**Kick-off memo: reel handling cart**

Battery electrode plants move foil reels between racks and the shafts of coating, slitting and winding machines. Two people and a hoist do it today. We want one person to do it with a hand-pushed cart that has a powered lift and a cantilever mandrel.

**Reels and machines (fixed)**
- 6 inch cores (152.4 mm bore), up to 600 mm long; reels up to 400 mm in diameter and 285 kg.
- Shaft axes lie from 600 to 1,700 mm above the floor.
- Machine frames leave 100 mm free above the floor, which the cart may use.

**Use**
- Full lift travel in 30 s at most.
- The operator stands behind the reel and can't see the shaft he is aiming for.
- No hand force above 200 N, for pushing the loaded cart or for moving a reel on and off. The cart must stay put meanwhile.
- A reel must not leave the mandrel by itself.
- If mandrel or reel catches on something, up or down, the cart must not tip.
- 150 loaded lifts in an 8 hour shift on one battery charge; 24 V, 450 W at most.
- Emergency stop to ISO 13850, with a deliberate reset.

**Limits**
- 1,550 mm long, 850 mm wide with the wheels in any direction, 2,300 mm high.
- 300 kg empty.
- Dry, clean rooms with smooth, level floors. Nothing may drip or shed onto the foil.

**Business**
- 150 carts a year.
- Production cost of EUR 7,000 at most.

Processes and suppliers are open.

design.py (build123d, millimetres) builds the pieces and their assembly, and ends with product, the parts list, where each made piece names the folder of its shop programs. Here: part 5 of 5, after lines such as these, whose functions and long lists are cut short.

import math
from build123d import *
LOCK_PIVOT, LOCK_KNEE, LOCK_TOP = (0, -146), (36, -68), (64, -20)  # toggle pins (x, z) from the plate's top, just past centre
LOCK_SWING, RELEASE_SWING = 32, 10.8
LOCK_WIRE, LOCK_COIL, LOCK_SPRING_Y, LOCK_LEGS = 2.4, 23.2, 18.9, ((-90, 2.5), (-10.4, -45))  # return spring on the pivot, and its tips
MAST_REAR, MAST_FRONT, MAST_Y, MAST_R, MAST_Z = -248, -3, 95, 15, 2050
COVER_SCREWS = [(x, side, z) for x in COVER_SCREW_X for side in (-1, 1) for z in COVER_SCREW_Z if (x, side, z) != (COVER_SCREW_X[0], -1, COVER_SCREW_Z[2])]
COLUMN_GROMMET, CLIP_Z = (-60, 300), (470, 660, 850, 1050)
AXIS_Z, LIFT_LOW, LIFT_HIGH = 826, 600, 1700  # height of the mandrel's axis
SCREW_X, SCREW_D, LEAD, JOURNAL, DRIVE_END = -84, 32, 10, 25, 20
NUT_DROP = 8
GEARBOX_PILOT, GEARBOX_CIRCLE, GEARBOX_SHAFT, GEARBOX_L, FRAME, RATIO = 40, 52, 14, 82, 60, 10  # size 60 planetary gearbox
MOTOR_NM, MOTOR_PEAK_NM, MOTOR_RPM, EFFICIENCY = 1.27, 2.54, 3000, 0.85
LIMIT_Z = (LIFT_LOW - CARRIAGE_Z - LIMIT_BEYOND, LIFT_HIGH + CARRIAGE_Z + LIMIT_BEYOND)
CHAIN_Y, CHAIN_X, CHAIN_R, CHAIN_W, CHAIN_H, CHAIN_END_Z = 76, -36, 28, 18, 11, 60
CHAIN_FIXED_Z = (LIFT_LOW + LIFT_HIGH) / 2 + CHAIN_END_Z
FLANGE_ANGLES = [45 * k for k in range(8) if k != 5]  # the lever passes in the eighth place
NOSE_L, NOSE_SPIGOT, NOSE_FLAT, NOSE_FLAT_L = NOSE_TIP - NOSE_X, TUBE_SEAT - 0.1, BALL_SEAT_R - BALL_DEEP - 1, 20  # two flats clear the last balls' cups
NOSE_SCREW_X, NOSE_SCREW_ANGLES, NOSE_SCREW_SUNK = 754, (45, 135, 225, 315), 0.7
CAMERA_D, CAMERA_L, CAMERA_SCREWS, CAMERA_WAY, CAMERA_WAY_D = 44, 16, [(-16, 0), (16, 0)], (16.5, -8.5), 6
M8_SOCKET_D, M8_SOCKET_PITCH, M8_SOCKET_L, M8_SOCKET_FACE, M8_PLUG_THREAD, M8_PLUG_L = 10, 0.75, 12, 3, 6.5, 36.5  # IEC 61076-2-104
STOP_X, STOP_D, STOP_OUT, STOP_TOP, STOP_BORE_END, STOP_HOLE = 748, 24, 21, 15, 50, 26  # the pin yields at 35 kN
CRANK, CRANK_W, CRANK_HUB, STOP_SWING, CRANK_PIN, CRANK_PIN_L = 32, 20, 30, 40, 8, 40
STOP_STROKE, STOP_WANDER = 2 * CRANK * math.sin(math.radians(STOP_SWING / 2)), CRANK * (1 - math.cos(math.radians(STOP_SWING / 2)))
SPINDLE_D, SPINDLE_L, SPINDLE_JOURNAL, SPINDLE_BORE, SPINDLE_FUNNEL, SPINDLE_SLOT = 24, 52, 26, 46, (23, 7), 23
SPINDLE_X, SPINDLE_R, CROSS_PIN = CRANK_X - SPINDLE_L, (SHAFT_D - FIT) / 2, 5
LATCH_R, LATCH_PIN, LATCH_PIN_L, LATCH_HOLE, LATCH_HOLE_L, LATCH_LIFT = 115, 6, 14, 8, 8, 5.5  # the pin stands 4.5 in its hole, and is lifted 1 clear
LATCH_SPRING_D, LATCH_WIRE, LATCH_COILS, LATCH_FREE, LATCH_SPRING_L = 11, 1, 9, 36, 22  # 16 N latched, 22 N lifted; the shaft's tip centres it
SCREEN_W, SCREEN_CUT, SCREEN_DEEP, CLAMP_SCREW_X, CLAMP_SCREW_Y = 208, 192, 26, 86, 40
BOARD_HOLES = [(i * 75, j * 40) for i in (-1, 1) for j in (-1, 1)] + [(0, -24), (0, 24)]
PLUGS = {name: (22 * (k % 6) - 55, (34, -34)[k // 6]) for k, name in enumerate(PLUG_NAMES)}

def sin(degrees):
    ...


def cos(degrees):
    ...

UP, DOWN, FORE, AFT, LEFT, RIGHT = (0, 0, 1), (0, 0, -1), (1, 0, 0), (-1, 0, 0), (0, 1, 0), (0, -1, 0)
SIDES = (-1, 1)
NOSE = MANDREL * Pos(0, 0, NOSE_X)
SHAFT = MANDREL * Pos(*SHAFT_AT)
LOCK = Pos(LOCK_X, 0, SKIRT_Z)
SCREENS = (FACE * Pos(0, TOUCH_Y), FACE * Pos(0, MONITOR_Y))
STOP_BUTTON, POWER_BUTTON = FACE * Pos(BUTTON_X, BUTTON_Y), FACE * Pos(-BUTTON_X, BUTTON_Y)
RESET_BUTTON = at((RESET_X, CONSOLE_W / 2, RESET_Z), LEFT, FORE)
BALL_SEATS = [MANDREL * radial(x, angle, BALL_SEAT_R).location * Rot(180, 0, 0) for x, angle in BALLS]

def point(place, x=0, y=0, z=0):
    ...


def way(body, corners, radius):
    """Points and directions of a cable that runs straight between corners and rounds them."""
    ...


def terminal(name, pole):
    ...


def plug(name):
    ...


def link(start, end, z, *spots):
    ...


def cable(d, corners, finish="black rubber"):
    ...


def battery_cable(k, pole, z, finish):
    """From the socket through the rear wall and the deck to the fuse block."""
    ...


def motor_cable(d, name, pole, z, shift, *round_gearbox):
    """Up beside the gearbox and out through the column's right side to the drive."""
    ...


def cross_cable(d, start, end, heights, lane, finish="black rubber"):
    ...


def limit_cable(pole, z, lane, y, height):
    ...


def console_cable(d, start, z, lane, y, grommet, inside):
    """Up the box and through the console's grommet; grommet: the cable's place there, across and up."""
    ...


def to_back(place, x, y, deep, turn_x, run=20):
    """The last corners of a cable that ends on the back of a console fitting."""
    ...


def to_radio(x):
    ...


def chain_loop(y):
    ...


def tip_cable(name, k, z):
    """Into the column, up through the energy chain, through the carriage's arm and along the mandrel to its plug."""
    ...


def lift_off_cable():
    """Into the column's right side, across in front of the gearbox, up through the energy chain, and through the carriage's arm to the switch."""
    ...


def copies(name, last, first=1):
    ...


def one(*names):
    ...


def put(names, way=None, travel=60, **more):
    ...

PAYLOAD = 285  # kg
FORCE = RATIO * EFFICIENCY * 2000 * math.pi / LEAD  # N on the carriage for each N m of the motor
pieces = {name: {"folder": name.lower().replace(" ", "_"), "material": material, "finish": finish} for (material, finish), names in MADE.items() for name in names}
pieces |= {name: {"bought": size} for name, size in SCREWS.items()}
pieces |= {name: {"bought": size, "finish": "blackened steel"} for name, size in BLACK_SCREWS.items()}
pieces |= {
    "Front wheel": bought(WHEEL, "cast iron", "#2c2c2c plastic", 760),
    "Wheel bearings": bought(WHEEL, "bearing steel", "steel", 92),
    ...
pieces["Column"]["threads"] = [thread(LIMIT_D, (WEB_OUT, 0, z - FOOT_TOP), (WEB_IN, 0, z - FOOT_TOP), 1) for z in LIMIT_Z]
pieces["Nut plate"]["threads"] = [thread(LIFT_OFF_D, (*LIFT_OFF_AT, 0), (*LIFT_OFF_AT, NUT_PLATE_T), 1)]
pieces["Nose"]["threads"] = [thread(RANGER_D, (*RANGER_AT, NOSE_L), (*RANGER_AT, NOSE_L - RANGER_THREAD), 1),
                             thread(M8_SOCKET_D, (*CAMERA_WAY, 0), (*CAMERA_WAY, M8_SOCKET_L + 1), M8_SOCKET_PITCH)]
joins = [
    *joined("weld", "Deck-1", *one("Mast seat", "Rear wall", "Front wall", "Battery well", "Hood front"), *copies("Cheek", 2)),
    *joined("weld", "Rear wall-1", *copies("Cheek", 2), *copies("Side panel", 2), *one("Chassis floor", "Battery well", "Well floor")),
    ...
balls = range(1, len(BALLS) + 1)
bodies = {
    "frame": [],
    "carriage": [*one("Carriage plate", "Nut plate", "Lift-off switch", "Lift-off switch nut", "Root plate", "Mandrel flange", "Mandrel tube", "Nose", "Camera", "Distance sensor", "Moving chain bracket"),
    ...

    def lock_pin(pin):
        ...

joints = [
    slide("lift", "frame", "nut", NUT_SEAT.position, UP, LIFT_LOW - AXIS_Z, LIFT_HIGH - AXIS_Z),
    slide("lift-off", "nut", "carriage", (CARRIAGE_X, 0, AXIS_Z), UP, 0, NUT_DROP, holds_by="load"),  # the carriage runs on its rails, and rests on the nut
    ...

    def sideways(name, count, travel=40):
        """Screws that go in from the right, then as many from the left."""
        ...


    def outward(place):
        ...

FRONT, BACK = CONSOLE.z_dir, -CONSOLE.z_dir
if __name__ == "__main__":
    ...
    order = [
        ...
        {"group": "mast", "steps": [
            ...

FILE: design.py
            put(copies("Rail block", 2), UP, 1450), put(copies("Rail block", 4, 3), UP, 1200),
            {"group": "shelf", "steps": [put("Bracket back-1"), put("Drive shelf-1", FORE), put(copies("Bracket gusset", 2), DOWN, 80), put(copies("Cover lug", 2), FORE)]},
            {"group": "head", "steps": [put("Bracket back-2"), put("Head plate-1", FORE), put(copies("Bracket gusset", 4, 3), UP, 80)]},
            put(copies("Bracket dowel", 4), FORE, 200), put("@shelf", FORE, 200), put("@head", FORE, 200), put(copies("Bracket screw", 8), FORE, 200),
            put(copies("Limit switch", 2), FORE, 220), put(copies("Limit switch nut", 2), FORE, 200),
            {"group": "nut plate", "steps": [put("Nut plate-1"), put("Lift-off switch-1", UP), put("Lift-off switch nut-1", UP, 30)]},
            {"group": "carriage", "steps": [put("Carriage plate-1"), put(copies("Carriage arm", 2), FORE), put(copies("Stop pad", 2), DOWN, 20), put(copies("Stop pad", 4, 3), UP, 20),
                                            put(copies("Nut plate dowel", 2), AFT, 30), put("@nut plate", AFT, 130), put(copies("Nut plate screw", 4), AFT)]},
            put("@carriage", FORE, 160), put(copies("Block screw", 16), FORE, 160),
            put(copies("Buffer", 2), UP, 20), put(copies("Buffer", 4, 3), DOWN, 20),
            put(one("Ball screw", "Ball nut", "Safety nut"), DOWN, 1750), put(copies("Nut screw", 6), DOWN, 40),
            put("Bearing cartridge-1", UP, 170), put(one("Thrust bearing outer ring", "Thrust bearing inner ring"), UP, 170),
            put(["Thrust bearing outer ring-2", "Thrust bearing inner ring-2"], UP, 170), put("Shaft nut-1", UP, 130), put("Bearing cap-1", UP, 130), put(copies("Cartridge screw", 4), UP, 150),
            put(one("Floating bearing outer ring", "Floating bearing inner ring"), DOWN, 240), put("Screw circlip-1", DOWN, 240), put("Screw key-1", FORE, 90), put("Coupling housing-1", DOWN, 240),
            {"group": "drive", "steps": [
                put(one("Gearbox", "Gearbox output", "Gearbox input")), put("Gearbox plate-1", UP), put(copies("Gearbox screw", 4), UP),
                put(one("Lift motor", "Motor rotor", "Motor brake", "Motor encoder"), DOWN), put(copies("Motor screw", 4), DOWN, 160), put("Hub screw-1", RIGHT), put("Coupling-1", UP), put("Lower set screw-1", FORE)]},
            put("@drive", DOWN, 220), put(copies("Housing screw", 4), DOWN, 170), put("Upper set screw-1", FORE, 80),
            put("Fixed chain bracket-1", FORE, 140), put("Moving chain bracket-1", FORE, 140), put(copies("Chain screw", 2), LEFT), put(copies("Chain bracket screw", 2), FORE, 140),
            put(copies("Cable clip", len(CLIP_Z)), FORE), *sideways("Column grommet", 1, 20), *sideways("Box grommet", 2, 20),
            put(copies("Cap rail", 2), UP), *sideways("Cap rail screw", 3)]},
        put("@mast", UP, 300), put(copies("Foot bolt", 8), UP),
        put("Service hatch-1", FORE), put(copies("Hatch screw", 4), FORE), put(copies("Wall screw", 2), AFT, 15),
        {"group": "power side", "steps": [put("Power plate-1"), put(one("Servo drive", "Contactor", "Fuse block", "Brake resistor"), UP), put(copies("Unit screw", 8), UP)]},
        {"group": "board", "steps": [put("Control board-1"), put(copies("Board plug", len(PLUGS)), UP)]},
        {"group": "control side", "steps": [put("Control plate-1"), put(copies("Board standoff", len(BOARD_HOLES)), UP, 20), put("Safety relay-1", UP), put(copies("Unit screw", 10, 9), UP),
                                            put("@board", UP), put(copies("Board screw", len(BOARD_HOLES)), UP)]},
        put("@power side", UP, 200), put("@control side", UP, 200), put(copies("Plate screw", 8), UP),
        {"group": "hood", "steps": [put("Hood back-1"), put("Right hood side-1", RIGHT), put("Left hood side-1", LEFT), put("Hood plug-1", UP, 20)]},
        *sideways("Hood pad", 2, 10), put("@hood", AFT, 700), *sideways("Hood screw", 2), put(copies("Hood screw", 6, 5), AFT),
        {"group": "rear cover", "steps": [put("Rear cover-1"), put(copies("Console nut", 4), FORE, 140), put("Holder nut-1", LEFT, 20), put("Console grommet-1", AFT, 20), put("Warning plate-1", AFT)]},
        put("@rear cover", AFT, 150),
        {"group": "front cover", "steps": [put("Front cover-1"), put("Cover stiffener-1", AFT, 140), put(copies("Slot seal", 4), AFT, 140)]},
        put("@front cover", FORE, 150), put(copies("Lug screw", 2), FORE),
        *[put([f"Cover screw-{k}" for k, (_, s, _) in enumerate(COVER_SCREWS, 1) if s == side], (0, side, 0)) for side in SIDES],
        {"group": "cap", "steps": [put("Cap lid-1"), put("Cap band-1", DOWN)]}, put("@cap", UP), put(copies("Cap screw", 6), UP),
        {"group": "root", "steps": [put("Root plate-1"), put("Bush-1", FORE), put("Earthing screw-1", UP, 20)]}, put("@root", FORE), put(copies("Root screw", 8), FORE),
        {"group": "stop shaft", "steps": [put("Stop shaft-1"), put("Stop lever-1", AFT), put("Latch pin-1", AFT, 20), put("Cross pin-1", LEFT, 25), put("Lever grip-1", RIGHT, 80), put("Thrust washer-1", AFT)]},
        put("@stop shaft", FORE),
        {"group": "mandrel", "steps": [put("Mandrel flange-1"), put("Mandrel tube-1", FORE), *[put([f"Ball unit-{k}", f"Ball-{k}"], outward(seat), 30) for k, seat in zip(balls, BALL_SEATS)]]},
        put("@mandrel", FORE, 700), *[put(f"Flange screw-{k}", path=[[62, 0, 0], [0, 60 * cos(a), 60 * sin(a)]]) for k, a in enumerate(FLANGE_ANGLES, 1)],
        {"group": "crank", "steps": [put("Crank spindle-1"), put("Stop crank-1", FORE), put("Crank pin-1", FORE)]},
        {"group": "nose", "steps": [
            put("Nose-1"), put("Bush-2", AFT), put("Stop bush-1", DOWN), put("Camera socket-1", AFT), put("Camera-1", FORE), put(copies("Camera screw", 2), FORE), put("Distance sensor-1", FORE, 70),
            put("Stop spring-1", DOWN, 130), put("Stop pin-1", DOWN, 100), put("@crank", AFT), put("Crank keeper-1", AFT, 80), put(copies("Tip plug", 2), AFT, 80), put("Latch spring-1", AFT)]},
        put("@nose", FORE, 130), *[put(f"Nose screw-{k}", (0, cos(a), sin(a)), 30) for k, a in enumerate(NOSE_SCREW_ANGLES, 1)],
        put("Right handle-1", RIGHT), put("Left handle-1", LEFT), put(copies("Handle end", 4), FORE, 100), *sideways("Handle bolt", 4, 50),
        {"group": "console back", "steps": [put("Console back-1"), put(copies("Shell nut", 2), LEFT, 20), put(copies("Shell nut", 4, 3), RIGHT, 20)]},
        put("@console back", AFT), put(copies("Console screw", 4), AFT),
        {"group": "console", "steps": [
            put("Console shell-1"), put(one("Touch panel", "Touch panel glass"), FRONT), put(one("Monitor", "Monitor glass"), FRONT), put(copies("Screen clamp", 4), BACK, 130),
            put(copies("Clamp screw", 8), BACK, 130), put(one("Stop button", "Stop button head"), FRONT), put("Stop button nut-1", BACK, 130), put("Stop button contacts-1", BACK, 130),
            put(one("Power button", "Power button cap"), FRONT), put("Power button nut-1", BACK, 130), put("Radio receiver-1", RIGHT), put("Radio nut-1", LEFT, 12),
            put(one("Reset button", "Reset button cap"), LEFT), put("Reset button nut-1", RIGHT, 36)]},
        put("@console", AFT, 300), *sideways("Shell screw", 2, 15),
        {"group": "holder", "steps": [put("Holder back-1"), put("Holder pocket-1", RIGHT, 100)]}, put("@holder", RIGHT), put(copies("Holder screw", 3), RIGHT, 90),
        put(one("Pendant", "Pendant knob"), path=[[0, 0, 20], [0, -24, 0], [0, 0, 82], [0, -120, 0]]),
        {"group": "battery lid", "steps": [put("Battery lid-1"), put("Grab handle-1", UP), put(copies("Grab screw", 2), DOWN)]},
        {"group": "battery", "steps": [put("Battery-1"), put("@battery lid", UP), put(copies("Lid screw", 4), UP, 90)]}, put("@battery", UP, 400),
    ]

    # Supply
    #   25.6 V, 25 A (50 A peak): battery > socket > 40 A fuse > contactor > servo drive, on 6 mm2 wire; the minus goes by the fuse block's bar.
    #     The drive feeds the motor (4 x 2.5 mm2), reads its encoder, and spends the energy of lowering in the brake resistor.
    #     It also lifts the motor's brake (0.3 A), only while it gives torque: a trip, a blown fuse or the open contactor lets the brake close.
    #     Both limit switches hang on its overtravel inputs, and the receiver's contact for the pendant's enable key on its enable input.
    #     Its torque limit, a locked parameter that is trimmed on the proof load, holds the lift to LIFT_LIMIT (0.75 N m); after 0.3 s at the limit it stops and only lowers.
    #     The lift-off switch hangs on its down-inhibit input and is closed while the nut is seated: with the nut off its seat, or a broken wire, the drive only raises.
    #     Under a reel the nut stays seated, so lowering also stops when the motor's load falls by 0.7 kN, and then goes on only by the creep key.
    #   25.6 V, 1.1 A: 5 A fuse > control board, by a transistor against reversal > power button > touch panel, monitor, radio, safety relay, camera and distance sensor.
    #   5 V, 30 mA: the board's regulator > its controller and RS-485 driver, which talks to drive, touch panel, radio and distance sensor.
    #   Stop: the button's two contacts > safety relay > contactor coil and the drive's torque-off input; only the reset button arms the relay again.
    #   The board reads the state of relay and drive; the camera's video passes over it to the monitor.
    RED, YELLOW = "red rubber", "yellow rubber"

    cables = [
        battery_cable(0, "plus in", 296, RED), battery_cable(1, "minus in", 308, "black rubber"),
        cable(5.5, link(terminal("Fuse block", "plus out"), terminal("Contactor", "in"), 301), RED),
        cable(5.5, link(terminal("Contactor", "out"), terminal("Servo drive", "plus"), 301), RED),
        cable(5.5, link(terminal("Fuse block", "minus out"), terminal("Servo drive", "minus"), 290, (-235, -203), (-185, -203))),
        cable(4, link(terminal("Servo drive", "resistor"), terminal("Brake resistor", "lead"), 286, (-175, -280), (-270, -280))),
        motor_cable(9, "power", "motor", 297, -4), motor_cable(5, "encoder", "encoder", 301, 5), motor_cable(4, "brake", "brake", 308, 0, (-44, 32), (-44, -46)),
        cross_cable(4.5, plug("supply"), terminal("Fuse block", "control"), (272, 276), (-3.5, -3.5)),
        cross_cable(4.5, plug("drive"), terminal("Servo drive", "control"), (272, 280), (3.5, -3.5), "grey rubber"),
        cross_cable(4, terminal("Safety relay", "coil"), terminal("Contactor", "coil"), (286, 316), (-3.5, 3.5), YELLOW),
        cross_cable(4, terminal("Safety relay", "torque off"), terminal("Servo drive", "torque off"), (294, 287), (3.5, 3.5), YELLOW),
        cable(4.5, link(plug("safety relay"), terminal("Safety relay", "board"), 292), YELLOW),
        limit_cable("lower limit", 306, (-5, -3), -24, LIMIT_Z[0]), limit_cable("upper limit", 313, (5, -3), -40, LIMIT_Z[1]),
        console_cable(4, terminal("Servo drive", "enable"), 321, (0, 6), -52, (-8, -2), to_radio(2.5)),
        console_cable(5, terminal("Safety relay", "button"), 316, (-5.2, -3), 20, (-3, -8), to_back(STOP_BUTTON, 0, 0, 47, -270, 28)),
        console_cable(4, terminal("Safety relay", "reset"), 326, (-5.2, 3), 36, (5, -7), to_back(RESET_BUTTON, 0, 0, 34, -282)),
        console_cable(4, plug("power button"), 284, (0, 6), 44, (8, 0), to_back(POWER_BUTTON, 0, 0, 34, -268, 30)),
        console_cable(5, plug("touch panel"), 286, (0, -6), 28, (1, 0), to_back(SCREENS[0], -14, -20, SCREEN_DEEP, -272)),
        console_cable(5, plug("monitor"), 290, (5.2, 3), 36, (3, 8), to_back(SCREENS[1], 0, -60, SCREEN_DEEP, -274, 26)),
        console_cable(4, plug("radio"), 284, (5.2, -3), 20, (-5, 7), to_radio(-2.5)),
        tip_cable("ranger", 0, 295), tip_cable("camera", 1, 305), lift_off_cable(),
        {"d": 4, "finish": "grey rubber", "through": way("carriage", [point(NOSE, *CAMERA_WAY, z) for z in (M8_SOCKET_L, NOSE_L - CAMERA_L)], 0)},
        {"d": CHAIN_H, "finish": "black plastic", "through": [
            ["frame", [CHAIN_X, CHAIN_Y, CHAIN_FIXED_Z], UP], *chain_loop(CHAIN_Y), ["carriage", [CHAIN_X - 2 * CHAIN_R, CHAIN_Y, AXIS_Z + CHAIN_END_Z], DOWN]]},
    ]

    # Held open by hand, then brought back and latched
    lever_pull = [{"move": {"lever latch": LATCH_LIFT}, "seconds": 0.2}, {"move": {"stop lever": STOP_SWING}, "seconds": 0.4},
                  {"move": {"stop lever": 0}, "seconds": 0.4}, {"move": {"lever latch": 0}, "seconds": 0.2}]

    product = {
        "name": "Semi-automatic reel handling cart",
        "yearly": 150,
        "pieces": pieces,
        "bodies": bodies,
        "joins": joins,
        "joints": joints,
        "loops": [{"between": ["link", "pedal"], "at": lock_pin(LOCK_KNEE), "axis": LEFT}],
        "couples": [{"follows": "lift screw", "drive": "lift", "ratio": -360 / LEAD, "between": one("Ball screw", "Ball nut"), "unit": True},
                    {"follows": "lift motor", "drive": "lift screw", "ratio": RATIO, "between": one("Gearbox input", "Gearbox output"), "unit": True}],
        "followers": [{"joint": "lock release", "between": one("Floor lock release", "Floor lock"), "toward": 1},
                      {"joint": "retaining stop", "between": one("Stop pin", "Crank pin"), "toward": -1}],
        "stops": [*({"joint": "stop lever", "at": angle, "between": one("Stop lever", "Mandrel flange")} for angle in (0, STOP_SWING)),
                  {"joint": "lever latch", "at": 0, "between": one("Thrust washer", "Bush")}, {"joint": "lever latch", "at": LATCH_LIFT, "between": one("Stop lever", "Mandrel flange")},
                  {"joint": "lift-off", "at": 0, "between": one("Nut plate", "Ball nut")}, {"joint": "lift-off", "at": NUT_DROP, "between": one("Nut screw", "Ball nut")}],
        "springs": [{"copy": "Stop spring-1", "from": ["carriage", [STOP_X, 0, AXIS_Z + STOP_BORE_END]], "to": ["stop", [STOP_X, 0, AXIS_Z + STOP_TOP]]},
                    {"copy": "Latch spring-1", "from": ["crank", list(point(SHAFT, z=SPINDLE_X + SPINDLE_BORE))], "to": ["lever", list(point(SHAFT, z=SPINDLE_X + SPINDLE_BORE - LATCH_SPRING_L))]},
                    {"copy": "Floor lock spring-1", **{end: [body, list(point(LOCK, x, LOCK_SPRING_Y, LOCK_PIVOT[1] + z))] for end, body, (x, z) in zip(("to", "from"), ("pedal", "pad"), LOCK_LEGS)}}],
        "bends": [[lip, passing] for k in (1, 2) for lip in copies("Slot seal", 2 * k, 2 * k - 1) for passing in (f"Carriage arm-{k}", *copies("Root screw", 4 * k, 4 * k - 3))],
        "rolls": {"along": FORE, "wheels": [[f"{side} {joint}", f"{piece}-{k}"] for k, side in ((1, "right"), (2, "left")) for joint, piece in (("wheel", "Front wheel"), ("castor wheel", "Castor wheel"))]},
        # What motor and gearing can give; the drive's torque limit holds both to LIFT_LIMIT
        "drives": [{"joint": "lift", "by": one("Lift motor", "Motor rotor"), "rated": MOTOR_NM * FORCE // 100 * 100, "peak": MOTOR_PEAK_NM * FORCE // 100 * 100, "speed": MOTOR_RPM / RATIO * LEAD / 60, "brake": True}],
        "tools": [{"on": "Mandrel tube-1", "at": [400, 0, AXIS_Z], "payload_kg": PAYLOAD}],
        "carries": [{"on": ["Mandrel tube-1"], "newtons": round(PAYLOAD * 9.81, -1)}],
        "cables": cables,
        "order": order,
        "show": [{"move": {"floor lock": LOCK_SWING}, "seconds": 0.4}, {"move": {"roll": 500, "lift": LIFT_LOW - AXIS_Z}, "seconds": 1.1},
                 {"move": {"lift": LIFT_HIGH - AXIS_Z - 200}, "seconds": 1.6}, {"move": {"floor lock": 0}, "seconds": 0.4},
                 *lever_pull, {"move": {"lift": 0}, "seconds": 1.3}],
        "spec": {"size": [1380, 640, MAST_Z], "grams": 230000, "volts": 24, "watts": 450,
                 "work": [{"drive": "stop lever", "by": "hand", "out": "retaining stop", "travel": round(STOP_STROKE), "newtons": 45}]},
    }
